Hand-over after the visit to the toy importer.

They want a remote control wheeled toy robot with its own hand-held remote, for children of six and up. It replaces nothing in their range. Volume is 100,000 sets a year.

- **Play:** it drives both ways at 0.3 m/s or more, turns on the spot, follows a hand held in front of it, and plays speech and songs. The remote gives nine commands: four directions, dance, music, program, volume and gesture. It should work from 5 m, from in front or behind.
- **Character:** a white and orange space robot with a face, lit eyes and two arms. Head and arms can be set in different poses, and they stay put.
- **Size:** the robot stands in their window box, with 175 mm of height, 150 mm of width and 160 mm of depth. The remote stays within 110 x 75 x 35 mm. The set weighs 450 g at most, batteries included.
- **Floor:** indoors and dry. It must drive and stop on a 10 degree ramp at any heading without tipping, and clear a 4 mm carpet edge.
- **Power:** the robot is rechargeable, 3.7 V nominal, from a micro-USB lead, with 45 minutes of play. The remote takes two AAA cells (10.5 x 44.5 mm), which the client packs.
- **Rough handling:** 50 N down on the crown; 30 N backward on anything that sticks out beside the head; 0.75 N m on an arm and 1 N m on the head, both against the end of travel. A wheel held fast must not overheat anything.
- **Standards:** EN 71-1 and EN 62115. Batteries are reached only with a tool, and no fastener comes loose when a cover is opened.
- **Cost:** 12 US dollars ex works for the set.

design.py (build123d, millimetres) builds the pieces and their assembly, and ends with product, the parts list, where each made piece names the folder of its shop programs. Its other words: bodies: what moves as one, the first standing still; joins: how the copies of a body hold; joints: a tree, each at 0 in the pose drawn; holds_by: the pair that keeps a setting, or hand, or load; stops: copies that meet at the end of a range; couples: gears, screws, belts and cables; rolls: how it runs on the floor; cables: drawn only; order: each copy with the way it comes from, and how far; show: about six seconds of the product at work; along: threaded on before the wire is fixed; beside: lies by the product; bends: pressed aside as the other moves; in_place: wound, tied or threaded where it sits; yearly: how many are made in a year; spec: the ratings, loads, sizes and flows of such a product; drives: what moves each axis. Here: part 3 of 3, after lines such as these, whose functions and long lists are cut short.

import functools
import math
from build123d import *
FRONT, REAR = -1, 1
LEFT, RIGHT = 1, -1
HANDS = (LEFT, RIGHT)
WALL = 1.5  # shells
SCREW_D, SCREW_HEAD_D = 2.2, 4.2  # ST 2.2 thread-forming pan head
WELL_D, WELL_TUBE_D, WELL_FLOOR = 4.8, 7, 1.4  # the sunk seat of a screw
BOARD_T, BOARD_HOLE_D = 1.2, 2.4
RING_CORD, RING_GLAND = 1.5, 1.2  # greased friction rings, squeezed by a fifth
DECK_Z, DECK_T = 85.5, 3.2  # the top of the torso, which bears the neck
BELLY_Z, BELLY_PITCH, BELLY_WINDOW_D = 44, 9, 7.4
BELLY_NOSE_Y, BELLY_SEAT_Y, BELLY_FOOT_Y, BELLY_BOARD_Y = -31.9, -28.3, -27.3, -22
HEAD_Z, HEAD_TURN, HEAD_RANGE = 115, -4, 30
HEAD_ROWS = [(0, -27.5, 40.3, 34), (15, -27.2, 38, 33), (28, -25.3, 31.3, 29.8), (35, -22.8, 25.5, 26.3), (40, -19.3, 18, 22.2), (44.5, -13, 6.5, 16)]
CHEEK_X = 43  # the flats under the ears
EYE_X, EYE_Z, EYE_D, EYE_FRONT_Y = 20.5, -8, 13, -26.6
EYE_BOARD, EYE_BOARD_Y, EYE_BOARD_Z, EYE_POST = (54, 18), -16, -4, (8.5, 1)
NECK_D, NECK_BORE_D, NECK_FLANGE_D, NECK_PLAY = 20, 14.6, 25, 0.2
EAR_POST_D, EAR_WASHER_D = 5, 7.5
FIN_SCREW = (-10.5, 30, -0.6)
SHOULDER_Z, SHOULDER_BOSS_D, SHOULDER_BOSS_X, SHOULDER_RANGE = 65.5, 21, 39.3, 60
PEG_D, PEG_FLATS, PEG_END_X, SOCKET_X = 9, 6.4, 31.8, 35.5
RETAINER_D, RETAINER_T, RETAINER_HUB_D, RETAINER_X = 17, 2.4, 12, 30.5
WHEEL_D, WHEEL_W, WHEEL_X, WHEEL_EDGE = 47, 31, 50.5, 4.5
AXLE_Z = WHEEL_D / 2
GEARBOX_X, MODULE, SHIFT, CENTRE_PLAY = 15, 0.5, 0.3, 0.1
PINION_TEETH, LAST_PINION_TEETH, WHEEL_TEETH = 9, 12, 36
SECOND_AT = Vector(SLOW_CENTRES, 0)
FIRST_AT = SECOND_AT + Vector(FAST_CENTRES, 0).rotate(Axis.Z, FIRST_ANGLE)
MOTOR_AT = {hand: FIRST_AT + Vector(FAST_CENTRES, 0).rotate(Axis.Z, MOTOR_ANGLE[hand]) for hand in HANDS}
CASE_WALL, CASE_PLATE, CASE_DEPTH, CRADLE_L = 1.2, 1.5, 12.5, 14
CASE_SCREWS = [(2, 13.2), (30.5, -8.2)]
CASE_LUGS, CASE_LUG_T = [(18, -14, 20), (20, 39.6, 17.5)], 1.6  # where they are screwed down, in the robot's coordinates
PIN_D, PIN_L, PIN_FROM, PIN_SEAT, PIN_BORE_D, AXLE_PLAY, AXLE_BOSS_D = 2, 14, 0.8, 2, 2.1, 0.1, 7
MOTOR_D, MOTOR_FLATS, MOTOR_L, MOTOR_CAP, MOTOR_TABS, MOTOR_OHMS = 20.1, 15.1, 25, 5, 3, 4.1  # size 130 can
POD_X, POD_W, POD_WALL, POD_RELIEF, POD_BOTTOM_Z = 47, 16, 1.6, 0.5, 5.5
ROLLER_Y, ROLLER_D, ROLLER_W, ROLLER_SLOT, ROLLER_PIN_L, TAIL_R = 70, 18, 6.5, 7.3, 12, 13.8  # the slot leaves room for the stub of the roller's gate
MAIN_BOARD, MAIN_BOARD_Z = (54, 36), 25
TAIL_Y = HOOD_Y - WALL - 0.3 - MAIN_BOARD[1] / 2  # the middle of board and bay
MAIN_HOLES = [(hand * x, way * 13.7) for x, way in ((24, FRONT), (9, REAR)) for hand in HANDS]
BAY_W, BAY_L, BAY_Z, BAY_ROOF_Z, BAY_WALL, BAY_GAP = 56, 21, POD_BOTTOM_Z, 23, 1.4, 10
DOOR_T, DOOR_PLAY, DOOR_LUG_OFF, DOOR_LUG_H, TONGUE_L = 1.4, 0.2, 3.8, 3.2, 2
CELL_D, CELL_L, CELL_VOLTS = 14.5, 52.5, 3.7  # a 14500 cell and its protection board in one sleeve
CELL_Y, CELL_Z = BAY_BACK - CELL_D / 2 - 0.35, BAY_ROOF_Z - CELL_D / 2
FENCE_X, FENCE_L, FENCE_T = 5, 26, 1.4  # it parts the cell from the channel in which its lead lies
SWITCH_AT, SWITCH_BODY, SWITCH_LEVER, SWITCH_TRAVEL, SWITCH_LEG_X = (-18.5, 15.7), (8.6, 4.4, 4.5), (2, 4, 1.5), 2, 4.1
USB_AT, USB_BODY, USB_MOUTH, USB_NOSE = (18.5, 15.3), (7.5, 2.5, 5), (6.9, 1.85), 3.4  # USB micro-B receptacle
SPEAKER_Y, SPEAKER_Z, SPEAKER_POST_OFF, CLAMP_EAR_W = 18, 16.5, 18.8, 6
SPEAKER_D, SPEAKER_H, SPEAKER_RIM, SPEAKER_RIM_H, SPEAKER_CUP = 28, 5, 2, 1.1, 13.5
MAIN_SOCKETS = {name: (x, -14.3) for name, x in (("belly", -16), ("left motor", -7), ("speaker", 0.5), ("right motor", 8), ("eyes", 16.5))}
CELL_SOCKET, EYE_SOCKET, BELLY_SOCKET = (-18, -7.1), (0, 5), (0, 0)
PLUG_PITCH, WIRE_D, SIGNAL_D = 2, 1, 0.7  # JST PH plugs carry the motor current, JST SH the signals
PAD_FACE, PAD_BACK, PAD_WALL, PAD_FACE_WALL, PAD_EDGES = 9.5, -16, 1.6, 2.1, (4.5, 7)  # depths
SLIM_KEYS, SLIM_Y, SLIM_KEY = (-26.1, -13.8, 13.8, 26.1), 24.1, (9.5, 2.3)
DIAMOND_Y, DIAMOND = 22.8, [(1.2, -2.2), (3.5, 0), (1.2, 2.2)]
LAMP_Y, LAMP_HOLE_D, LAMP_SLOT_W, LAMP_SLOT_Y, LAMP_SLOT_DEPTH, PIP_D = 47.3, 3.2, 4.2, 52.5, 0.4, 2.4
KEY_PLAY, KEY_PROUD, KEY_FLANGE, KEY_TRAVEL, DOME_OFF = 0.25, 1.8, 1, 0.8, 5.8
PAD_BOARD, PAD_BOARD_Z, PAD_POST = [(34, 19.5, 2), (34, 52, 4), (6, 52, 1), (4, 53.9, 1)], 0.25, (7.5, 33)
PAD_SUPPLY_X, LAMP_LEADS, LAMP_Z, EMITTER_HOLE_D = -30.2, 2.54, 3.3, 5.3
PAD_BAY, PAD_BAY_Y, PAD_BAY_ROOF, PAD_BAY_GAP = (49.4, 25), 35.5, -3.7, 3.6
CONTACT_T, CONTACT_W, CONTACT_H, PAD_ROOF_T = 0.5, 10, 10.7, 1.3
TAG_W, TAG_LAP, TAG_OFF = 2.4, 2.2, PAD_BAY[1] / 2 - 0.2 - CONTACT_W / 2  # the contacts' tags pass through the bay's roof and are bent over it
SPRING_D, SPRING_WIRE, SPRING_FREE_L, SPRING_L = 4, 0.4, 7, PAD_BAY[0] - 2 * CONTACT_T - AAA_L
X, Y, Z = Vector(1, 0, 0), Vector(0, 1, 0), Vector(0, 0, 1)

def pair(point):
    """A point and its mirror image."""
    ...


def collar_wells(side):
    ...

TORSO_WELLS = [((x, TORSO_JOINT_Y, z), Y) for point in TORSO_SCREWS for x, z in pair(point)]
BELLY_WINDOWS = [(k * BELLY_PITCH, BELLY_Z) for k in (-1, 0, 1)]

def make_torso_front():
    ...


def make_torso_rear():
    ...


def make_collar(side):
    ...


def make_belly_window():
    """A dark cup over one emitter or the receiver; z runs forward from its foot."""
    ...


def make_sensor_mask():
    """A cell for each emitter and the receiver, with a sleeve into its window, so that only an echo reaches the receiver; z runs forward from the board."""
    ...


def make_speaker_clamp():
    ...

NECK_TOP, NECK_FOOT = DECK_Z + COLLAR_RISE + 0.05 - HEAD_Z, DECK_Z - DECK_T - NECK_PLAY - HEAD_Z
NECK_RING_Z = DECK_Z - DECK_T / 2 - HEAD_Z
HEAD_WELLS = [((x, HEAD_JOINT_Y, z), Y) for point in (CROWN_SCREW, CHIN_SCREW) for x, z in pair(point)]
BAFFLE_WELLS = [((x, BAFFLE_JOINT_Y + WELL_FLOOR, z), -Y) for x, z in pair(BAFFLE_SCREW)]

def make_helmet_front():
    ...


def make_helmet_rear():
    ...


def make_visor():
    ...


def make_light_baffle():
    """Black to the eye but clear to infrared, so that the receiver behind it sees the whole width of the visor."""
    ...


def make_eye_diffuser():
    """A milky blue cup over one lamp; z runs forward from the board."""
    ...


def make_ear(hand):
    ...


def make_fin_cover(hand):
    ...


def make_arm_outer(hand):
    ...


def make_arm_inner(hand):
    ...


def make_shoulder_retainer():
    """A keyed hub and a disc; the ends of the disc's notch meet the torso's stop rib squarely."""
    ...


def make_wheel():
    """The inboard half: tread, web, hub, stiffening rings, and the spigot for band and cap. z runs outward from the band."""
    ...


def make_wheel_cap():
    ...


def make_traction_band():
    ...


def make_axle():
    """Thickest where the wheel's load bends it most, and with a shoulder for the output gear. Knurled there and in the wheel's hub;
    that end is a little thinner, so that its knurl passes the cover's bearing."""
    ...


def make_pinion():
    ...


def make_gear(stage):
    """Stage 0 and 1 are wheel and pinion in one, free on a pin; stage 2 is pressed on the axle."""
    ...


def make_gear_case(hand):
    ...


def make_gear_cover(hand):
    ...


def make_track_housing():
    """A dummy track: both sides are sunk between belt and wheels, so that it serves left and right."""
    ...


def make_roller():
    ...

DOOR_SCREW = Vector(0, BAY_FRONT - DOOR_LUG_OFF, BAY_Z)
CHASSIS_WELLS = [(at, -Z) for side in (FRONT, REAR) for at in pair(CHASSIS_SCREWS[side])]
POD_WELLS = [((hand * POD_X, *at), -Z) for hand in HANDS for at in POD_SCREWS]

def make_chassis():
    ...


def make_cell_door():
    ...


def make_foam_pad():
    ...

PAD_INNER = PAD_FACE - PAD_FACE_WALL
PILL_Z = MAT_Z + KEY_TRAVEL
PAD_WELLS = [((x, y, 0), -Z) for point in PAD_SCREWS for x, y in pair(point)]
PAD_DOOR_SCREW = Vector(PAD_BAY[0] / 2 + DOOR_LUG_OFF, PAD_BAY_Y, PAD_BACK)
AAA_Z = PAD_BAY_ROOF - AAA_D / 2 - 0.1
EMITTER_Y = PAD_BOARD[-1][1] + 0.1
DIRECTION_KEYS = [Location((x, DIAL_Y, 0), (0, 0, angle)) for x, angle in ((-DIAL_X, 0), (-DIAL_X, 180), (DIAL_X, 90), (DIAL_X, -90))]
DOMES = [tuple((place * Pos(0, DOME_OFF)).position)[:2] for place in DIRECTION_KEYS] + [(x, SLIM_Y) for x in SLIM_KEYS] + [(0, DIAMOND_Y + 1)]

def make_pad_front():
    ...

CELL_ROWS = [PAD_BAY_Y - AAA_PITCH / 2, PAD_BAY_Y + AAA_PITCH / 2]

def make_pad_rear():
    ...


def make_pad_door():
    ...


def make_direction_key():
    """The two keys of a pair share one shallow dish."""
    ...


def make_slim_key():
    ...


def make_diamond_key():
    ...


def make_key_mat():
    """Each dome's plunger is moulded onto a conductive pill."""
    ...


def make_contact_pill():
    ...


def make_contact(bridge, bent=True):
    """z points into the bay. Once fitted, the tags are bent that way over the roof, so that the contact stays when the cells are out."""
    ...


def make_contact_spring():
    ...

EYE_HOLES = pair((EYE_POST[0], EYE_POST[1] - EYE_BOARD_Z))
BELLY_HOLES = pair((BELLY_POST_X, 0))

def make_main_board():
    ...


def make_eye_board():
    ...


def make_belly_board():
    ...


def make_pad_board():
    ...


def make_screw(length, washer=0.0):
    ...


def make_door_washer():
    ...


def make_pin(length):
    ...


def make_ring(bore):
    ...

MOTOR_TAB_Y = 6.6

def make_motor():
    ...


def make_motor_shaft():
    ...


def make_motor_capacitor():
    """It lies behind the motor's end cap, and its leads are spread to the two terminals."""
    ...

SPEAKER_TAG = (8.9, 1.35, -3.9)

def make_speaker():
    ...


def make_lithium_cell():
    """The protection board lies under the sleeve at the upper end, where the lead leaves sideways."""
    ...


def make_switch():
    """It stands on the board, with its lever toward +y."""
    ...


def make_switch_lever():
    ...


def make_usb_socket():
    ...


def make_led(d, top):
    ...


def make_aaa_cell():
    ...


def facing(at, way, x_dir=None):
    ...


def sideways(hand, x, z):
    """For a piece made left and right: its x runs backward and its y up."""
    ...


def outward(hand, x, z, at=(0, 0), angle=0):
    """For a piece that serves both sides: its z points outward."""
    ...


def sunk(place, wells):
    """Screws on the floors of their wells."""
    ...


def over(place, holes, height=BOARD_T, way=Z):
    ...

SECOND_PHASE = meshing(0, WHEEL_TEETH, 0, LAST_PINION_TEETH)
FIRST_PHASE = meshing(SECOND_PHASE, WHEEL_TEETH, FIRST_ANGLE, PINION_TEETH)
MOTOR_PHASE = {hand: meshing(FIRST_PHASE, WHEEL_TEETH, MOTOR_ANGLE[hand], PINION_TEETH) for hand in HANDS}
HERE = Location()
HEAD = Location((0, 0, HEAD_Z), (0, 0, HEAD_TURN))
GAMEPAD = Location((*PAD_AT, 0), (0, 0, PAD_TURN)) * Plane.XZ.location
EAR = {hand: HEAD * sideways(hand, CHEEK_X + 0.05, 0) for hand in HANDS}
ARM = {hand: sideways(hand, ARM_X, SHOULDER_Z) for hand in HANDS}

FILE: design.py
GEARBOX = {hand: sideways(hand, GEARBOX_X, AXLE_Z) for hand in HANDS}
MAIN = Pos(0, TAIL_Y, MAIN_BOARD_Z)
BELLY = facing((0, BELLY_BOARD_Y + BOARD_T, BELLY_Z), -Y, X)
EYES = HEAD * facing((0, EYE_BOARD_Y + BOARD_T, EYE_BOARD_Z), -Y, X)
SWITCH = MAIN * Pos(*SWITCH_AT, BOARD_T)
SPEAKER = facing((0, SPEAKER_Y, SPEAKER_Z), -Z, Y)
CLAMP = facing((0, SPEAKER_Y, SPEAKER_Z + SPEAKER_RIM_H), Z, Y)
CELL = facing((0, CELL_Y, CELL_Z), X, Y)
CELL_DOOR = Location((0, TAIL_Y, BAY_Z), (0, 0, 180))
PAD_DOOR = GAMEPAD * Location((0, PAD_BAY_Y, PAD_BACK), (0, 0, -90))
BAY_END = PAD_BAY[0] / 2 - CONTACT_T

SCREWS = [
    *sunk(HERE, TORSO_WELLS), *sunk(HEAD, HEAD_WELLS), *sunk(HERE, CHASSIS_WELLS), *sunk(HERE, POD_WELLS), *sunk(GAMEPAD, PAD_WELLS),
    *[facing(Vector(at), -way) for side in (FRONT, REAR) for at, way in collar_wells(side)],
    *[HEAD * facing(at, -way) for at, way in BAFFLE_WELLS],
    *[EAR[hand] * facing((*FIN_SCREW[:2], hand * (FIN_SCREW[2] - WELL_FLOOR)), -Z * hand) for hand in HANDS],
    *over(MAIN, MAIN_HOLES), *over(BELLY, BELLY_HOLES, 0, -Z), *over(EYES, EYE_HOLES, 0, -Z), *over(GAMEPAD, pair(PAD_POST), PAD_BOARD_Z, -Z),
    *over(CLAMP, pair((SPEAKER_POST_OFF, 0)), WALL),
    *[screw for hand in HANDS for screw in over(GEARBOX[hand], CASE_SCREWS, hand * (CASE_DEPTH + CASE_PLATE), Z * hand)],
    *[Pos(at) * Pos(0, 0, CASE_LUG_T) for lug in CASE_LUGS for at in pair(lug)],
    *sunk(HERE, [(DOOR_SCREW + Z * DOOR_LUG_H, -Z)]), *sunk(GAMEPAD, [(PAD_DOOR_SCREW + Z * DOOR_LUG_H, -Z)]),
]
SCREW_USES = {"torso": 4, "helmet": 4, "chassis": 4, "housings": 4, "gamepad": 4, "front collar": 2, "rear collar": 2, "baffle": 2, "fins": 2, "main board": 4,
              "belly board": 2, "eye board": 2, "gamepad board": 2, "speaker": 2, "left cover": 2, "right cover": 2, "gearboxes": 4, "cell door": 1, "gamepad door": 1}

if __name__ == "__main__":
    screw, arm_screw, ear_screw, gear_pin, roller_pin = make_screw(6.5), make_screw(16), make_screw(6.5, EAR_WASHER_D), make_pin(PIN_L), make_pin(ROLLER_PIN_L)
    wheel, cap, band, axle, pinion, gears = make_wheel(), make_wheel_cap(), make_traction_band(), make_axle(), make_pinion(), [make_gear(stage) for stage in range(3)]
    motor, shaft, capacitor, housing, roller, retainer = make_motor(), make_motor_shaft(), make_motor_capacitor(), make_track_housing(), make_roller(), make_shoulder_retainer()
    window, diffuser, shoulder_ring, direction_key, slim_key = make_belly_window(), make_eye_diffuser(), make_ring(PEG_D), make_direction_key(), make_slim_key()
    contact, spring, aaa, door_washer, pill, small_led = make_contact(False), make_contact_spring(), make_aaa_cell(), make_door_washer(), make_contact_pill(), make_led(3, 5.2)
    assembly = Compound(children=[
        HERE * make_chassis(),  # Chassis-1
        HERE * make_torso_front(),  # Torso front-1
        HERE * make_torso_rear(),  # Torso rear-1
        HERE * make_collar(FRONT),  # Collar front-1
        HERE * make_collar(REAR),  # Collar rear-1
        *[facing((x, BELLY_FOOT_Y, z), -Y) * window for x, z in BELLY_WINDOWS],  # Belly window
        BELLY * Pos(0, 0, BOARD_T) * make_sensor_mask(),  # Sensor mask-1
        BELLY * make_belly_board(),  # Belly board-1
        *[BELLY * Pos(*at, BOARD_T) * small_led for at in pair((BELLY_PITCH, 0))],  # Belly emitter
        MAIN * make_main_board(),  # Main board-1
        SPEAKER * make_speaker(),  # Speaker-1
        CLAMP * make_speaker_clamp(),  # Speaker clamp-1
        SWITCH * make_switch(),  # Power switch-1
        SWITCH * make_switch_lever(),  # Switch lever-1
        MAIN * Pos(*USB_AT, BOARD_T) * make_usb_socket(),  # Charge socket-1
        CELL * make_lithium_cell(),  # Lithium cell-1
        Pos(0, CELL_Y, BAY_Z + DOOR_T) * make_foam_pad(),  # Foam pad-1
        CELL_DOOR * make_cell_door(),  # Cell door-1
        HEAD * make_helmet_front(),  # Helmet front-1
        HEAD * make_helmet_rear(),  # Helmet rear-1
        HEAD * make_visor(),  # Visor-1
        HEAD * make_light_baffle(),  # Light baffle-1
        *[HEAD * facing((x, EYE_BOARD_Y, z), -Y) * diffuser for x, z in pair((EYE_X, EYE_Z))],  # Eye diffuser
        EYES * make_eye_board(),  # Eye board-1
        HEAD * Pos(0, 0, NECK_RING_Z) * make_ring(NECK_D + 2 * NECK_PLAY - 2 * RING_GLAND),  # Neck ring-1
        EAR[LEFT] * make_ear(LEFT),  # Left ear-1
        EAR[RIGHT] * make_ear(RIGHT),  # Right ear-1
        EAR[LEFT] * make_fin_cover(LEFT),  # Left fin cover-1
        EAR[RIGHT] * make_fin_cover(RIGHT),  # Right fin cover-1
        *[HEAD * facing((hand * (CHEEK_X - WALL - 0.05), 0, 0), -X * hand) * ear_screw for hand in HANDS],  # Ear screw
        ARM[LEFT] * make_arm_outer(LEFT),  # Left arm outer-1
        ARM[LEFT] * make_arm_inner(LEFT),  # Left arm inner-1
        ARM[RIGHT] * make_arm_outer(RIGHT),  # Right arm outer-1
        ARM[RIGHT] * make_arm_inner(RIGHT),  # Right arm inner-1
        *[outward(hand, SOCKET_X + 1.1, SHOULDER_Z) * shoulder_ring for hand in HANDS],  # Shoulder ring
        *[outward(hand, RETAINER_X, SHOULDER_Z) * retainer for hand in HANDS],  # Shoulder retainer
        *[facing((hand * RETAINER_X, 0, SHOULDER_Z), -X * hand) * arm_screw for hand in HANDS],  # Arm screw
        GEARBOX[LEFT] * make_gear_case(LEFT),  # Left gear case-1
        GEARBOX[RIGHT] * make_gear_case(RIGHT),  # Right gear case-1
        GEARBOX[LEFT] * make_gear_cover(LEFT),  # Left gear cover-1
        GEARBOX[RIGHT] * make_gear_cover(RIGHT),  # Right gear cover-1
        *[outward(hand, GEARBOX_X, AXLE_Z, MOTOR_AT[hand]) * motor for hand in HANDS],  # Motor
        *[outward(hand, GEARBOX_X, AXLE_Z, MOTOR_AT[hand]) * shaft for hand in HANDS],  # Motor shaft
        *[outward(hand, GEARBOX_X, AXLE_Z, MOTOR_AT[hand]) * capacitor for hand in HANDS],  # Motor capacitor
        *[outward(hand, GEARBOX_X, AXLE_Z, MOTOR_AT[hand], MOTOR_PHASE[hand]) * pinion for hand in HANDS],  # Pinion
        *[outward(hand, GEARBOX_X, AXLE_Z, FIRST_AT, FIRST_PHASE) * gears[0] for hand in HANDS],  # First gear
        *[outward(hand, GEARBOX_X, AXLE_Z, SECOND_AT, SECOND_PHASE) * gears[1] for hand in HANDS],  # Second gear
        *[outward(hand, GEARBOX_X, AXLE_Z) * gears[2] for hand in HANDS],  # Output gear
        *[outward(hand, GEARBOX_X + PIN_FROM, AXLE_Z, at) * gear_pin for hand in HANDS for at in (FIRST_AT, SECOND_AT)],  # Gear pin
        *[outward(hand, GEARBOX_X, AXLE_Z) * axle for hand in HANDS],  # Axle
        *[outward(hand, WHEEL_X, AXLE_Z) * wheel for hand in HANDS],  # Wheel
        *[outward(hand, WHEEL_X, AXLE_Z) * cap for hand in HANDS],  # Wheel cap
        *[outward(hand, WHEEL_X, AXLE_Z) * band for hand in HANDS],  # Traction band
        *[Pos(hand * POD_X, 0, 0) * housing for hand in HANDS],  # Track housing
        *[outward(hand, POD_X, ROLLER_D / 2, (ROLLER_Y, 0)) * roller for hand in HANDS],  # Roller
        *[outward(hand, POD_X - ROLLER_PIN_L / 2, ROLLER_D / 2, (ROLLER_Y, 0)) * roller_pin for hand in HANDS],  # Roller pin
        GAMEPAD * make_pad_front(),  # Gamepad front-1
        GAMEPAD * make_pad_rear(),  # Gamepad rear-1
        PAD_DOOR * make_pad_door(),  # Gamepad door-1
        *[GAMEPAD * place * direction_key for place in DIRECTION_KEYS],  # Direction key
        *[GAMEPAD * Pos(x, SLIM_Y) * slim_key for x in SLIM_KEYS],  # Slim key
        GAMEPAD * Pos(0, DIAMOND_Y) * make_diamond_key(),  # Diamond key-1
        GAMEPAD * make_key_mat(),  # Key mat-1
        *[GAMEPAD * Pos(*at, PILL_Z) * pill for at in DOMES],  # Contact pill
        GAMEPAD * Pos(0, 0, PAD_BOARD_Z) * make_pad_board(),  # Gamepad board-1
        GAMEPAD * Pos(0, LAMP_Y, LAMP_Z) * small_led,  # Indicator-1
        GAMEPAD * facing((0, EMITTER_Y, 0), Y, X) * make_led(5, 8.6),  # Emitter-1
        *[GAMEPAD * facing((-PAD_BAY[0] / 2, PAD_BAY_Y + up * TAG_OFF, PAD_BAY_ROOF), X, Y) * contact for up in (-1, 1)],  # End contact
        GAMEPAD * facing((PAD_BAY[0] / 2, PAD_BAY_Y, PAD_BAY_ROOF), -X, -Y) * make_contact(True),  # Bridge contact-1
        *[GAMEPAD * facing((way * BAY_END, y, AAA_Z), -X * way) * spring for way, y in zip((-1, 1), CELL_ROWS)],  # Contact spring
        *[GAMEPAD * facing((way * (BAY_END - SPRING_L), y, AAA_Z), -X * way) * aaa for way, y in zip((-1, 1), CELL_ROWS)],  # AAA cell
        *[place * Pos(at + Z * DOOR_LUG_H) * door_washer for place, at in ((HERE, DOOR_SCREW), (GAMEPAD, PAD_DOOR_SCREW))],  # Door washer
        *[place * screw for place in SCREWS],  # Screw
    ])


# ---------------------------------------------------------------- the product

def copies(name, count):
    return [f"{name}-{k + 1}" for k in range(count)]


def screws(use):
    before = sum(SCREW_USES[u] for u in list(SCREW_USES)[:list(SCREW_USES).index(use)])
    return [f"Screw-{before + k + 1}" for k in range(SCREW_USES[use])]


def point(place, at=(0, 0, 0)):
    return [round(v, 3) for v in (place * Pos(at)).position]


def heading(place, way):
    return [round(v, 4) for v in (place * Pos(Vector(way).normalized())).position - place.position]


def made(name, material, finish, **more):
    return {name: {"folder": name.lower().replace(" ", "_"), "material": material, "finish": finish, **more}}


def put(names, way=None, travel=40, place=HERE):
    return {"put": [names] if isinstance(names, str) else list(names), **({"from": heading(place, way), "travel": travel} if way else {})}


def group(name, *steps):
    return {"group": name, "steps": list(steps)}


def cable(d, colour, *points):
    return {"d": d, "finish": f"{colour} plastic", "through": [[body, point(place, at), heading(place, way)] for body, place, at, way in points]}


def inside(at, way):
    return ("frame", HERE, at, way)


def plugged(socket, across):
    """The last stretch of a lead: it arches over, and down into its socket on the main board."""
    x, y = MAIN_SOCKETS[socket][0] + across, MAIN_SOCKETS[socket][1]
    return [("frame", MAIN, at, way) for at, way in (((x, y - LEAD_BEND, PLUG_TOP + LEAD_BEND), Y), ((x, y, PLUG_TOP), -Z), ((x, y, BOARD_T), -Z))]


def motor_tab(hand, up):
    return Vector(hand * (GEARBOX_X - MOTOR_L - MOTOR_TABS + 1), MOTOR_AT[hand].X, AXLE_Z + MOTOR_AT[hand].Y + up * MOTOR_TAB_Y)


SIDES = [("left", LEFT, 1), ("right", RIGHT, 2)]
POLES, CORES = [("red", 1), ("black", -1)], ("red", "black", "yellow", "green", "white")
KEYS = dict(zip(("forward key", "reverse key", "left key", "right key", "dance key", "music key", "program key", "volume key", "gesture key"),
                copies("Direction key", 4) + copies("Slim key", 4) + ["Diamond key-1"]))
WHITE, ORANGE, BLACK, BLUE = "#f1f1f5 plastic", "#fa6414 plastic", "#1d1d20 plastic", "#0b5fd0 plastic"
MOTOR, SWITCH_NAME = "small brushed DC motor 130 with knurled shaft, 3.7 V, 9000 rpm, 0.9 A stalled", "slide switch SPDT, right-angle, 8.6 x 4.4, 2 mm travel, lever 4"
RATIO = WHEEL_TEETH ** 3 / (PINION_TEETH ** 2 * LAST_PINION_TEETH)
MOTOR_RATED, MOTOR_STALL, MOTOR_RPM, GEAR_EFFICIENCY = 0.0005, 0.0025, 7200, 0.7  # N m, N m, loaded
MOTOR_IDLE_AMPS, SENSE_OHMS, SENSE_VOLTS = 0.1, 0.39, 0.2  # the driver chops each motor's current at 0.51 A
MOTOR_PEAK = MOTOR_STALL * (SENSE_VOLTS / SENSE_OHMS - MOTOR_IDLE_AMPS) / (CELL_VOLTS / MOTOR_OHMS - MOTOR_IDLE_AMPS)
DOOR_SWING = 20
PLUG_TOP, LEAD_BEND = BOARD_T + 8, 4.5  # a mated JST PH plug stands 8 high
CHANNEL_Y = TAIL_Y + CELL_SOCKET[1] - 1  # the cell's lead lies ahead of the fence

def gearbox_steps(side, hand, n):
    """The wheel is pressed on while the gearbox is still by itself: an anvil 8 across backs the axle's inboard end, so that gear and case bear none of the force."""
    out = X * hand
    return [group(f"{side} axle", put(f"Axle-{n}"), put(f"Output gear-{n}", -out, 15)),
            group(f"{side} motor", put([f"Motor-{n}", f"Motor shaft-{n}"]), put(f"Pinion-{n}", out, 10), put(f"Motor capacitor-{n}", -out, 5)),
            group(f"{side} gearbox", put(f"{side.title()} gear case-1"), put([f"Gear pin-{2 * n - 1}", f"Gear pin-{2 * n}"], out, 16), put(f"@{side} motor", -out, 26),
                  put(f"First gear-{n}", out, 15), put(f"Second gear-{n}", out, 15), put(f"@{side} axle", out, 16), put(f"{side.title()} gear cover-1", out, 22), put(screws(f"{side} cover"), out, 10),
                  put(f"@{side} wheel", out, 20))]


def limb_steps(side, hand, n):
    out, name = X * hand, side.title()
    return [group(f"{side} ear", put(f"{name} ear-1"), put(f"{name} fin cover-1", -out, 12, HEAD), put(screws("fins")[n - 1], -out, 12, HEAD), put(f"Ear screw-{n}", -out, 10, HEAD)),
            group(f"{side} arm", put(f"{name} arm outer-1"), put(f"{name} arm inner-1", -out, 14), put(f"Shoulder ring-{n}", -out, 8), put(f"Shoulder retainer-{n}", -out, 6), put(f"Arm screw-{n}", -out, 18)),
            group(f"{side} wheel", put(f"Wheel-{n}"), put(f"Traction band-{n}", out, 8), put(f"Wheel cap-{n}", out, 8)),
            group(f"{side} roller", put(f"Roller-{n}"), put(f"Roller pin-{n}", out, 12))]


def door_step(name, place, length):
    """The tongue goes in first, and the door swings shut about it."""
    return {"put": [name], "turn": {"at": point(place, (0, -length / 2, DOOR_T + 0.35)), "axis": heading(place, X), "angle": -DOOR_SWING},
            "from": heading(place, Y.rotate(Axis.X, -DOOR_SWING - 15)), "travel": 30}


product = {
    "name": "Remote-control wheeled toy robot with gamepad",
    "yearly": 100000,
    "pieces": {
        **{k: v for name in ("Torso front", "Torso rear", "Helmet front", "Helmet rear", "Speaker clamp") for k, v in made(name, "ABS", WHITE).items()},
        **{k: v for name in ("Collar front", "Collar rear", "Left ear", "Right ear", "Left fin cover", "Right fin cover", "Left arm outer", "Left arm inner", "Right arm outer", "Right arm inner",
                             "Direction key", "Slim key", "Diamond key") for k, v in made(name, "ABS", ORANGE).items()},
        **{k: v for name in ("Chassis", "Cell door", "Sensor mask", "Track housing", "Wheel", "Wheel cap") for k, v in made(name, "ABS", BLACK).items()},
        **{k: v for name in ("Left gear case", "Right gear case", "Left gear cover", "Right gear cover") for k, v in made(name, "acetal (POM)", BLACK).items()},
        **{k: v for name in ("Gamepad front", "Gamepad rear", "Gamepad door") for k, v in made(name, "ABS", BLUE).items()},
        **{k: v for name in ("Main board", "Gamepad board") for k, v in made(name, "FR4", "green").items()}, **made("Eye board", "FR4", "black"), **made("Belly board", "FR4", "black"),
        **made("Visor", "PC", "black clear"), **made("Light baffle", "PC", "#08080a plastic"), **made("Eye diffuser", "PC", "#19c3ff plastic"), **made("Belly window", "PC", "#0a0a0c plastic"),
        **made("Pinion", "acetal (POM)", "white plastic"), **made("First gear", "PA6", "white plastic"), **made("Second gear", "acetal (POM)", "white plastic"), **made("Output gear", "PA6", "white plastic"),
        **made("Shoulder retainer", "acetal (POM)", "white plastic"), **made("Roller", "acetal (POM)", BLACK), **made("Traction band", "TPE", "black rubber"),
        **made("Axle", "cold-heading steel C10C", "nickel"), **made("Foam pad", "foam", "grey foam"), **made("Key mat", "silicone", "light grey rubber"),
        **made("End contact", "brass C260", "nickel", set=True), **made("Bridge contact", "brass C260", "nickel", set=True), **made("Contact spring", "stainless steel 304", "nickel"),
        "Screw": {"bought": "TAPPING 2.2x6.5"}, "Arm screw": {"bought": "TAPPING 2.2x16"},
        "Ear screw": {"bought": "washer-head thread-forming screw 2.2 x 6.5, head 7.5", "material": "steel", "finish": "zinc steel", "grams": 0.45,
                      "threads": [{"male": True, "d": SCREW_D, "pitch": -0.99, "from": [0, 0, 0], "to": [0, 0, -6.5]}]},
        "Door washer": {"bought": "nylon screw-retaining washer for 2.2 screws, 5 x 0.4", "material": "nylon", "finish": "white plastic", "grams": 0.01},
        "Gear pin": {"bought": f"ISO2338 {PIN_D}x{PIN_L}"}, "Roller pin": {"bought": f"ISO2338 {PIN_D}x{ROLLER_PIN_L}"},
        "Neck ring": {"bought": "ORING 18x1.5"}, "Shoulder ring": {"bought": f"ORING {PEG_D}x{RING_CORD}"}, "AAA cell": {"bought": "CELL AAA"},
        "Motor": {"bought": MOTOR, "material": "steel", "finish": "zinc steel", "grams": 16.6}, "Motor shaft": {"bought": MOTOR, "material": "steel", "finish": "steel", "grams": 0.27},
        "Motor capacitor": {"bought": "ceramic disc capacitor 100 nF 50 V, 4 across, leads 2.5 apart", "material": "ceramic", "finish": "#c8782d plastic", "grams": 0.1},
        "Power switch": {"bought": SWITCH_NAME, "material": "zinc steel", "finish": "zinc steel", "grams": 0.37}, "Switch lever": {"bought": SWITCH_NAME, "material": "pom", "finish": "black plastic", "grams": 0.04},
        "Charge socket": {"bought": "USB micro-B socket, right-angle, with through-hole legs, 5 V 1.8 A", "material": "stainless steel", "finish": "steel", "grams": 0.4},
        "Speaker": {"bought": "round toy loudspeaker, 28 across, polyester cone, 8 ohm 0.5 W", "material": "zinc steel", "finish": "zinc steel", "grams": 5.5},
        "Lithium cell": {"bought": "lithium-ion pack of one 14500 cell, 3.7 V, 0.8 Ah, 1.6 A, with protection board, NTC thermistor and a JST PH plug on a 60 mm lead",
                         "material": "nickel steel can with filling", "finish": "blue plastic", "grams": 21},
        "Contact pill": {"bought": "conductive carbon-silicone keypad pill, 2.5 x 0.5, under 100 ohm", "material": "carbon-filled silicone", "finish": "black rubber", "grams": 0.003},
        "Indicator": {"bought": "red LED 3 mm, 2 V 5 mA", "material": "epoxy", "finish": "#b01010 plastic", "grams": 0.15},
        "Belly emitter": {"bought": "infrared LED 3 mm, 940 nm, 1.2 V 20 mA, 30 degree beam", "material": "epoxy", "finish": "#20203a plastic", "grams": 0.15},
        "Emitter": {"bought": "infrared LED 5 mm, 940 nm, 100 mA", "material": "epoxy", "finish": "#20203a plastic", "grams": 0.3},
    },
    "bodies": {
        "frame": ["Chassis-1"],
        "head": ["Helmet front-1", "Helmet rear-1", "Visor-1", "Light baffle-1", *copies("Eye diffuser", 2), "Eye board-1", "Neck ring-1", "Left ear-1", "Right ear-1", "Left fin cover-1", "Right fin cover-1",
                 *copies("Ear screw", 2), *screws("helmet"), *screws("baffle"), *screws("fins"), *screws("eye board")],
        **{name: members for side, _, n in SIDES for name, members in {
            f"{side} arm": [f"{side.title()} arm outer-1", f"{side.title()} arm inner-1", f"Shoulder ring-{n}", f"Shoulder retainer-{n}", f"Arm screw-{n}"],
            f"{side} wheel": [f"Wheel-{n}", f"Wheel cap-{n}", f"Traction band-{n}", f"Axle-{n}", f"Output gear-{n}"],
            f"{side} second gear": [f"Second gear-{n}"], f"{side} first gear": [f"First gear-{n}"], f"{side} rotor": [f"Motor shaft-{n}", f"Pinion-{n}"], f"{side} roller": [f"Roller-{n}"]}.items()},
        "switch lever": ["Switch lever-1"],
        **{name: [copy] for name, copy in KEYS.items()},
    },
    "joins": [
        *[join for side, _, n in SIDES for join in (
            [f"Pinion-{n}", f"Motor shaft-{n}", "press"], [f"Output gear-{n}", f"Axle-{n}", "press"], [f"Wheel-{n}", f"Axle-{n}", "press"], [f"Wheel cap-{n}", f"Wheel-{n}", "glue"],
            [f"Motor capacitor-{n}", f"Motor-{n}", "solder"])],
        ["Left gear case-1", "Right gear case-1", "press"], *[[pill, "Key mat-1", "overmould"] for pill in copies("Contact pill", len(DOMES))],
        ["Power switch-1", "Main board-1", "solder"], ["Charge socket-1", "Main board-1", "solder"], ["Foam pad-1", "Cell door-1", "glue"],
        *[[lamp, "Belly board-1", "solder"] for lamp in copies("Belly emitter", 2)], ["Indicator-1", "Gamepad board-1", "solder"], ["Emitter-1", "Gamepad board-1", "solder"],
        ["Contact spring-1", "End contact-1", "solder"], ["Contact spring-2", "Bridge contact-1", "solder"],
    ],
    "joints": [
        *[joint for side, hand, n in SIDES for joint in (
            *[{"name": f"{side} {name}", "type": "hinge", "on": "frame", "moves": f"{side} {name}", "at": point(outward(hand, x, z, at)), "axis": [1, 0, 0]} for name, x, z, at in (
                ("wheel", WHEEL_X, AXLE_Z, (0, 0)), ("second gear", GEARBOX_X, AXLE_Z, SECOND_AT), ("first gear", GEARBOX_X, AXLE_Z, FIRST_AT),
                ("rotor", GEARBOX_X, AXLE_Z, MOTOR_AT[hand]), ("roller", POD_X, ROLLER_D / 2, (ROLLER_Y, 0)))],
            {"name": f"{side} shoulder", "type": "hinge", "on": "frame", "moves": f"{side} arm", "at": [hand * SOCKET_X, 0, SHOULDER_Z], "axis": [-1, 0, 0],
             "range": [-SHOULDER_RANGE, SHOULDER_RANGE], "holds_by": [f"Shoulder ring-{n}", "Torso front-1"]})],
        {"name": "neck", "type": "hinge", "on": "frame", "moves": "head", "at": [0, 0, DECK_Z], "axis": [0, 0, 1],
         "range": [-HEAD_RANGE - HEAD_TURN, HEAD_RANGE - HEAD_TURN], "holds_by": ["Neck ring-1", "Torso front-1"]},
        {"name": "power switch", "type": "slide", "on": "frame", "moves": "switch lever", "at": point(SWITCH), "axis": [1, 0, 0], "range": [0, SWITCH_TRAVEL]},
        *[{"name": name, "type": "slide", "on": "frame", "moves": name, "at": point(GAMEPAD, (*at, PAD_INNER)), "axis": heading(GAMEPAD, -Z), "range": [0, KEY_TRAVEL]} for name, at in zip(KEYS, DOMES)],
    ],
    "stops": [
        *[{"joint": f"{side} shoulder", "at": end * SHOULDER_RANGE, "between": [f"Shoulder retainer-{n}", "Torso rear-1"]} for side, _, n in SIDES for end in (-1, 1)],
        *[{"joint": "neck", "at": end * HEAD_RANGE - HEAD_TURN, "between": ["Helmet front-1", "Torso front-1"]} for end in (-1, 1)],
    ],
    "couples": [couple for side, _, n in SIDES for couple in (
        {"follows": f"{side} second gear", "drive": f"{side} wheel", "ratio": -WHEEL_TEETH / LAST_PINION_TEETH, "between": [f"Second gear-{n}", f"Output gear-{n}"]},
        {"follows": f"{side} first gear", "drive": f"{side} second gear", "ratio": -WHEEL_TEETH / PINION_TEETH, "between": [f"First gear-{n}", f"Second gear-{n}"]},
        {"follows": f"{side} rotor", "drive": f"{side} first gear", "ratio": -WHEEL_TEETH / PINION_TEETH, "between": [f"Pinion-{n}", f"First gear-{n}"]})],
    "bends": [["Key mat-1", copy] for copy in KEYS.values()],
    # The centre of mass lies 18.5 behind the axle and 52 high. The tail lifts at 0.36 g, and the controller's 0.3 s ramps ask 0.13 g. If a knock lifts it,
    # the belly's hem meets the floor at 30 degrees, short of the balance point at 33, and the robot drops back on its rollers.
    "drives": [{"joint": f"{side} wheel", "by": [f"Motor-{n}", f"Motor shaft-{n}"], "rated": round(MOTOR_RATED * RATIO * GEAR_EFFICIENCY, 3),
                "peak": round(MOTOR_PEAK * RATIO * GEAR_EFFICIENCY, 3), "speed": 6 * MOTOR_RPM / RATIO} for side, _, n in SIDES],
    "rolls": {"along": [0, -1, 0], "wheels": [[f"{side} {name}", f"{tyre}-{n}"] for side, _, n in SIDES for name, tyre in (("wheel", "Traction band"), ("roller", "Roller"))]},
    "beside": ["Gamepad front-1", "Gamepad rear-1"],
    # Rails: VBAT, lithium cell, 3.7 V, 0.7 A running and 1.5 A at most, through a 1.1 A resettable fuse and the two transistors that the slide switch works;
    # VUSB, charge socket, 5 V, 0.25 A into the charger; gamepad, two AAA cells, 3 V, 0.1 A in pulses, through a 0.2 A resettable fuse and a guard against reversed cells.
    # Each motor: one half of the DRV8833 on the main board, by its red and black pair. The driver has dead time and a thermal cut-out, coasts while the controller is reset,
    # and limits each motor to 0.51 A, or 1.1 W in a jammed one; the controller reads both sense resistors, and cuts a motor that stays at the limit for 1 s.
    # A 100 nF capacitor across each motor's terminals keeps its brush noise from the receivers and the controller.
    # Speaker: the voice chip on the main board, by its pair. Eye lamps and front infrared receiver: the controller, by the four-wire lead through the neck;
    # the rear receiver stands on the main board. Belly emitters and their 38 kHz receiver: the controller, by the five-wire lead.
    # The slide switch cuts the drives; the toy has no brake, encoder or other stop button.
    "cables": [
        *[cable(WIRE_D, colour, ("frame", CELL, (-CELL_D / 2, 1.1 * k, CELL_L / 2 - 2), -X), inside((CELL_L / 2 - 6, CHANNEL_Y, CELL_Z + 1.1 * k), -X),
                inside((FENCE_X, CHANNEL_Y, CELL_Z - 4 + 1.1 * k), -X), inside((CELL_SOCKET[0] + k * PLUG_PITCH + LEAD_BEND, CHANNEL_Y, CELL_Z - 4.5 + 1.1 * k), -X),
                *[("frame", MAIN, (CELL_SOCKET[0] + k * PLUG_PITCH, CELL_SOCKET[1], z), Z) for z in (BOARD_T - PLUG_TOP, 0)]) for colour, k in (("red", 1), ("black", 0), ("yellow", -1))],
        cable(WIRE_D, "red", inside(motor_tab(LEFT, 1), Z), inside((-10.5, 21, 48), Y), inside((-6, 38, 47.5), Y), *plugged("left motor", 1)),
        cable(WIRE_D, "black", inside(motor_tab(LEFT, -1) + Y, Y), inside((-13.3, 19.5, 33), Z), inside((-13.3, 19.5, 42.5), Z), inside((-12, 24.5, 47.5), Y), inside((-8, 38, 47.5), Y), *plugged("left motor", -1)),
        cable(WIRE_D, "red", inside(motor_tab(RIGHT, 1) + Y, Y), inside((11.5, 40, 41), Y), *plugged("right motor", -1)),
        cable(WIRE_D, "black", inside(motor_tab(RIGHT, -1) + Y, Y), inside((12, 43, 33.5), (0, 0.3, 1)), *plugged("right motor", 1)),
        *[cable(SIGNAL_D, colour, ("frame", SPEAKER, (SPEAKER_TAG[0], pole * SPEAKER_TAG[1], SPEAKER_TAG[2] - SIGNAL_D / 2), X), inside((pole * 0.8, 37, 22), Y), inside((0.5 + pole / 2, 44.5, 28), Z),
                *plugged("speaker", pole / 2)) for colour, pole in POLES],
        *[cable(SIGNAL_D, colour, ("frame", BELLY, (BELLY_SOCKET[0] + k, BELLY_SOCKET[1], 0), -Z), ("frame", BELLY, (BELLY_SOCKET[0] + k, BELLY_SOCKET[1], -6), -Z),
                inside((k - 10, -2, 54), (-0.6, 1, 0)), inside((k - 20, 18, 42), Y), inside((k - 20, 36, 41.5), Y), *plugged("belly", k)) for k, colour in zip((2, 1, 0, -1, -2), CORES)],
        # The eye lead makes half a twist below the neck, so that it joins like pins: supply, ground, lamps, receiver.
        *[cable(SIGNAL_D, colour, ("head", EYES, (EYE_SOCKET[0] + k, EYE_SOCKET[1], 0), -Z), ("head", HEAD, (k, -4, 1), Y), ("head", HEAD, (k, 5, -10), -Z), ("head", HEAD, (k, 0, NECK_TOP), -Z),
                inside((k, 0, DECK_Z - DECK_T), -Z), inside((4, k - 5, 68), -Z), inside((19 - k, 18, 47.5), Y), inside((19 - k, 36, 41.5), Y), *plugged("eyes", -k)) for k, colour in zip((-1.5, -0.5, 0.5, 1.5), CORES)],
        *[cable(SIGNAL_D, colour, *[("frame", GAMEPAD, at, way) for at, way in (
            ((2 * CONTACT_T + TAG_LAP / 2 - PAD_BAY[0] / 2, PAD_BAY_Y + up * TAG_OFF, PAD_BAY_ROOF + PAD_ROOF_T + CONTACT_T + SIGNAL_D / 2), -X),
            ((-26, PAD_BAY_Y + up * TAG_OFF, -1.6), -X), ((-30, y + 3 * up, -4), (-0.4, up, -0.6)), ((-33, y + 7.5 * up, -7), (-1, 0, -0.2)), ((-36.5, y + up, -9), (0, -up, -0.2)),
            ((-33.5, PAD_BAY_Y + up / 2, -10.5), X), ((PAD_SUPPLY_X, PAD_BAY_Y + up / 2, -6.5), Z), ((PAD_SUPPLY_X, PAD_BAY_Y + up / 2, PAD_BOARD_Z), Z))])
          for colour, y, up in zip(("black", "red"), CELL_ROWS, (-1, 1))],
    ],
    "order": [
        *[step for side in SIDES for step in limb_steps(*side) + gearbox_steps(*side)],
        group("twin gearbox", put("@left gearbox"), put("@right gearbox", -X, 35)),
        group("main board", put("Main board-1"), put(["Power switch-1", "Switch lever-1"], Z, 6), put("Charge socket-1", Z, 6)),
        group("face", put("Light baffle-1"), put(copies("Eye diffuser", 2), Y, 15, HEAD), put("Eye board-1", Y, 20, HEAD), put(screws("eye board"), Y, 10, HEAD), put("Visor-1", -Y, 30, HEAD)),
        group("head", put("Helmet front-1"), put("@face", Y, 40, HEAD), put(screws("baffle"), Y, 30, HEAD),
              *[{"put": [f"@{side} ear"], "path": [[4 * v for v in heading(HEAD, Y)], [20 * v for v in heading(HEAD, X * hand)]]} for side, hand, _ in SIDES],
              put("Helmet rear-1", Y, 30, HEAD), put(screws("helmet"), Y, 45, HEAD), {"put": ["Neck ring-1"], "in_place": "opened"}),  # the ring stays closed, and is stretched over the flange
        group("back", put("Torso rear-1"), put("Collar rear-1", Y, 35), put(screws("rear collar"), -Y, 30)),
        group("belly board", put("Belly board-1"), put(copies("Belly emitter", 2), -Y, 6)),
        group("chest", put("Torso front-1"), put("Collar front-1", -Y, 35), put(screws("front collar"), Y, 25), put(copies("Belly window", 3), Y, 35),
              put("Sensor mask-1", Y, 35), put("@belly board", Y, 30), put(screws("belly board"), Y, 25)),
        group("cell door", put("Cell door-1"), put("Foam pad-1", Z, 5), put("Door washer-1", Z, 5)),
        group("pad door", put("Gamepad door-1"), put("Door washer-2", Z, 5, GAMEPAD)),
        group("pad board", put("Gamepad board-1"), put("Indicator-1", Z, 8, GAMEPAD), put("Emitter-1", Y, 8, GAMEPAD)),
        group("mat", put("Key mat-1"), put(copies("Contact pill", len(DOMES)), -Z, 4, GAMEPAD)),
        group("minus contact", put("End contact-1"), put("Contact spring-1", X, 5, GAMEPAD)),
        group("bridge contact", put("Bridge contact-1"), put("Contact spring-2", -X, 5, GAMEPAD)),
        group("pad back", put("Gamepad rear-1"), put("@minus contact", -Z, 18, GAMEPAD), put("End contact-2", -Z, 18, GAMEPAD), put("@bridge contact", -Z, 18, GAMEPAD)),
        group("gamepad", put("Gamepad front-1"), put(KEYS.values(), -Z, 15, GAMEPAD), put("@mat", -Z, 12, GAMEPAD), put("@pad board", -Z, 15, GAMEPAD), put(screws("gamepad board"), -Z, 10, GAMEPAD),
              put("@pad back", -Z, 15, GAMEPAD), put(screws("gamepad"), -Z, 25, GAMEPAD), put(copies("AAA cell", 2), -Z, 15, GAMEPAD),
              door_step("@pad door", PAD_DOOR, PAD_BAY[0]), put(screws("gamepad door"), -Z, 12, GAMEPAD)),
        put("Chassis-1"), put("Speaker-1", Z, 20), put("Speaker clamp-1", Z, 20), put(screws("speaker"), Z, 20), put("@main board", Z, 20), put(screws("main board"), Z, 12),
        put("@twin gearbox", Z, 40), put(screws("gearboxes"), Z, 35), put("@chest", -Y, 35), put(screws("chassis")[:2], -Z, 12),
        # The robot now lies chest down in a nest, so that head and arms rest in their half bores. All leads are plugged in the open; the back carries none.
        put("@head", Y, 60), put("@left arm", Y, 20), put("@right arm", Y, 20), put("@back", Y, 100), put(screws("torso"), Y, 60), put(screws("chassis")[2:], -Z, 12),
        put("@left roller", Z, 25), put("@right roller", Z, 25), put(copies("Track housing", 2), Z, 35), put(screws("housings"), -Z, 40),
        # The cell's plug is pushed straight up into its socket while the cell still lies beside the open bay.
        put("Lithium cell-1", -Z, 20), door_step("@cell door", CELL_DOOR, BAY_L), put(screws("cell door"), -Z, 12), put("@gamepad", Z, 20),
    ],
    "show": [
        {"light": True, "move": {"power switch": SWITCH_TRAVEL}, "seconds": 0.5},
        {"move": {"roll": 120, "forward key": KEY_TRAVEL}, "seconds": 1.3},
        {"move": {"left shoulder": 50, "right shoulder": -45, "neck": 28, "forward key": 0}, "seconds": 1},
        {"move": {"left shoulder": -45, "right shoulder": 50, "neck": -22}, "seconds": 1.2},
        {"move": {"left shoulder": 0, "right shoulder": 0, "neck": 0, "reverse key": KEY_TRAVEL}, "seconds": 0.8},
        {"move": {"roll": 0}, "seconds": 1.3},
    ],
    "spec": {"grams": 338, "volts": CELL_VOLTS, "size": [None, None, 157],
             "loads": [{"joint": "left shoulder", "newton_metres": 0.75}, {"joint": "neck", "newton_metres": 1},
                       {"on": "Left ear-1", "newtons": 30, "way": [0, 1, 0], "at": point(EAR[LEFT], FIN_SCREW)},
                       {"on": "Helmet rear-1", "newtons": 50, "way": [0, 0, -1], "at": point(HEAD, (0, 1, HEAD_ROWS[0][2]))}]},
}
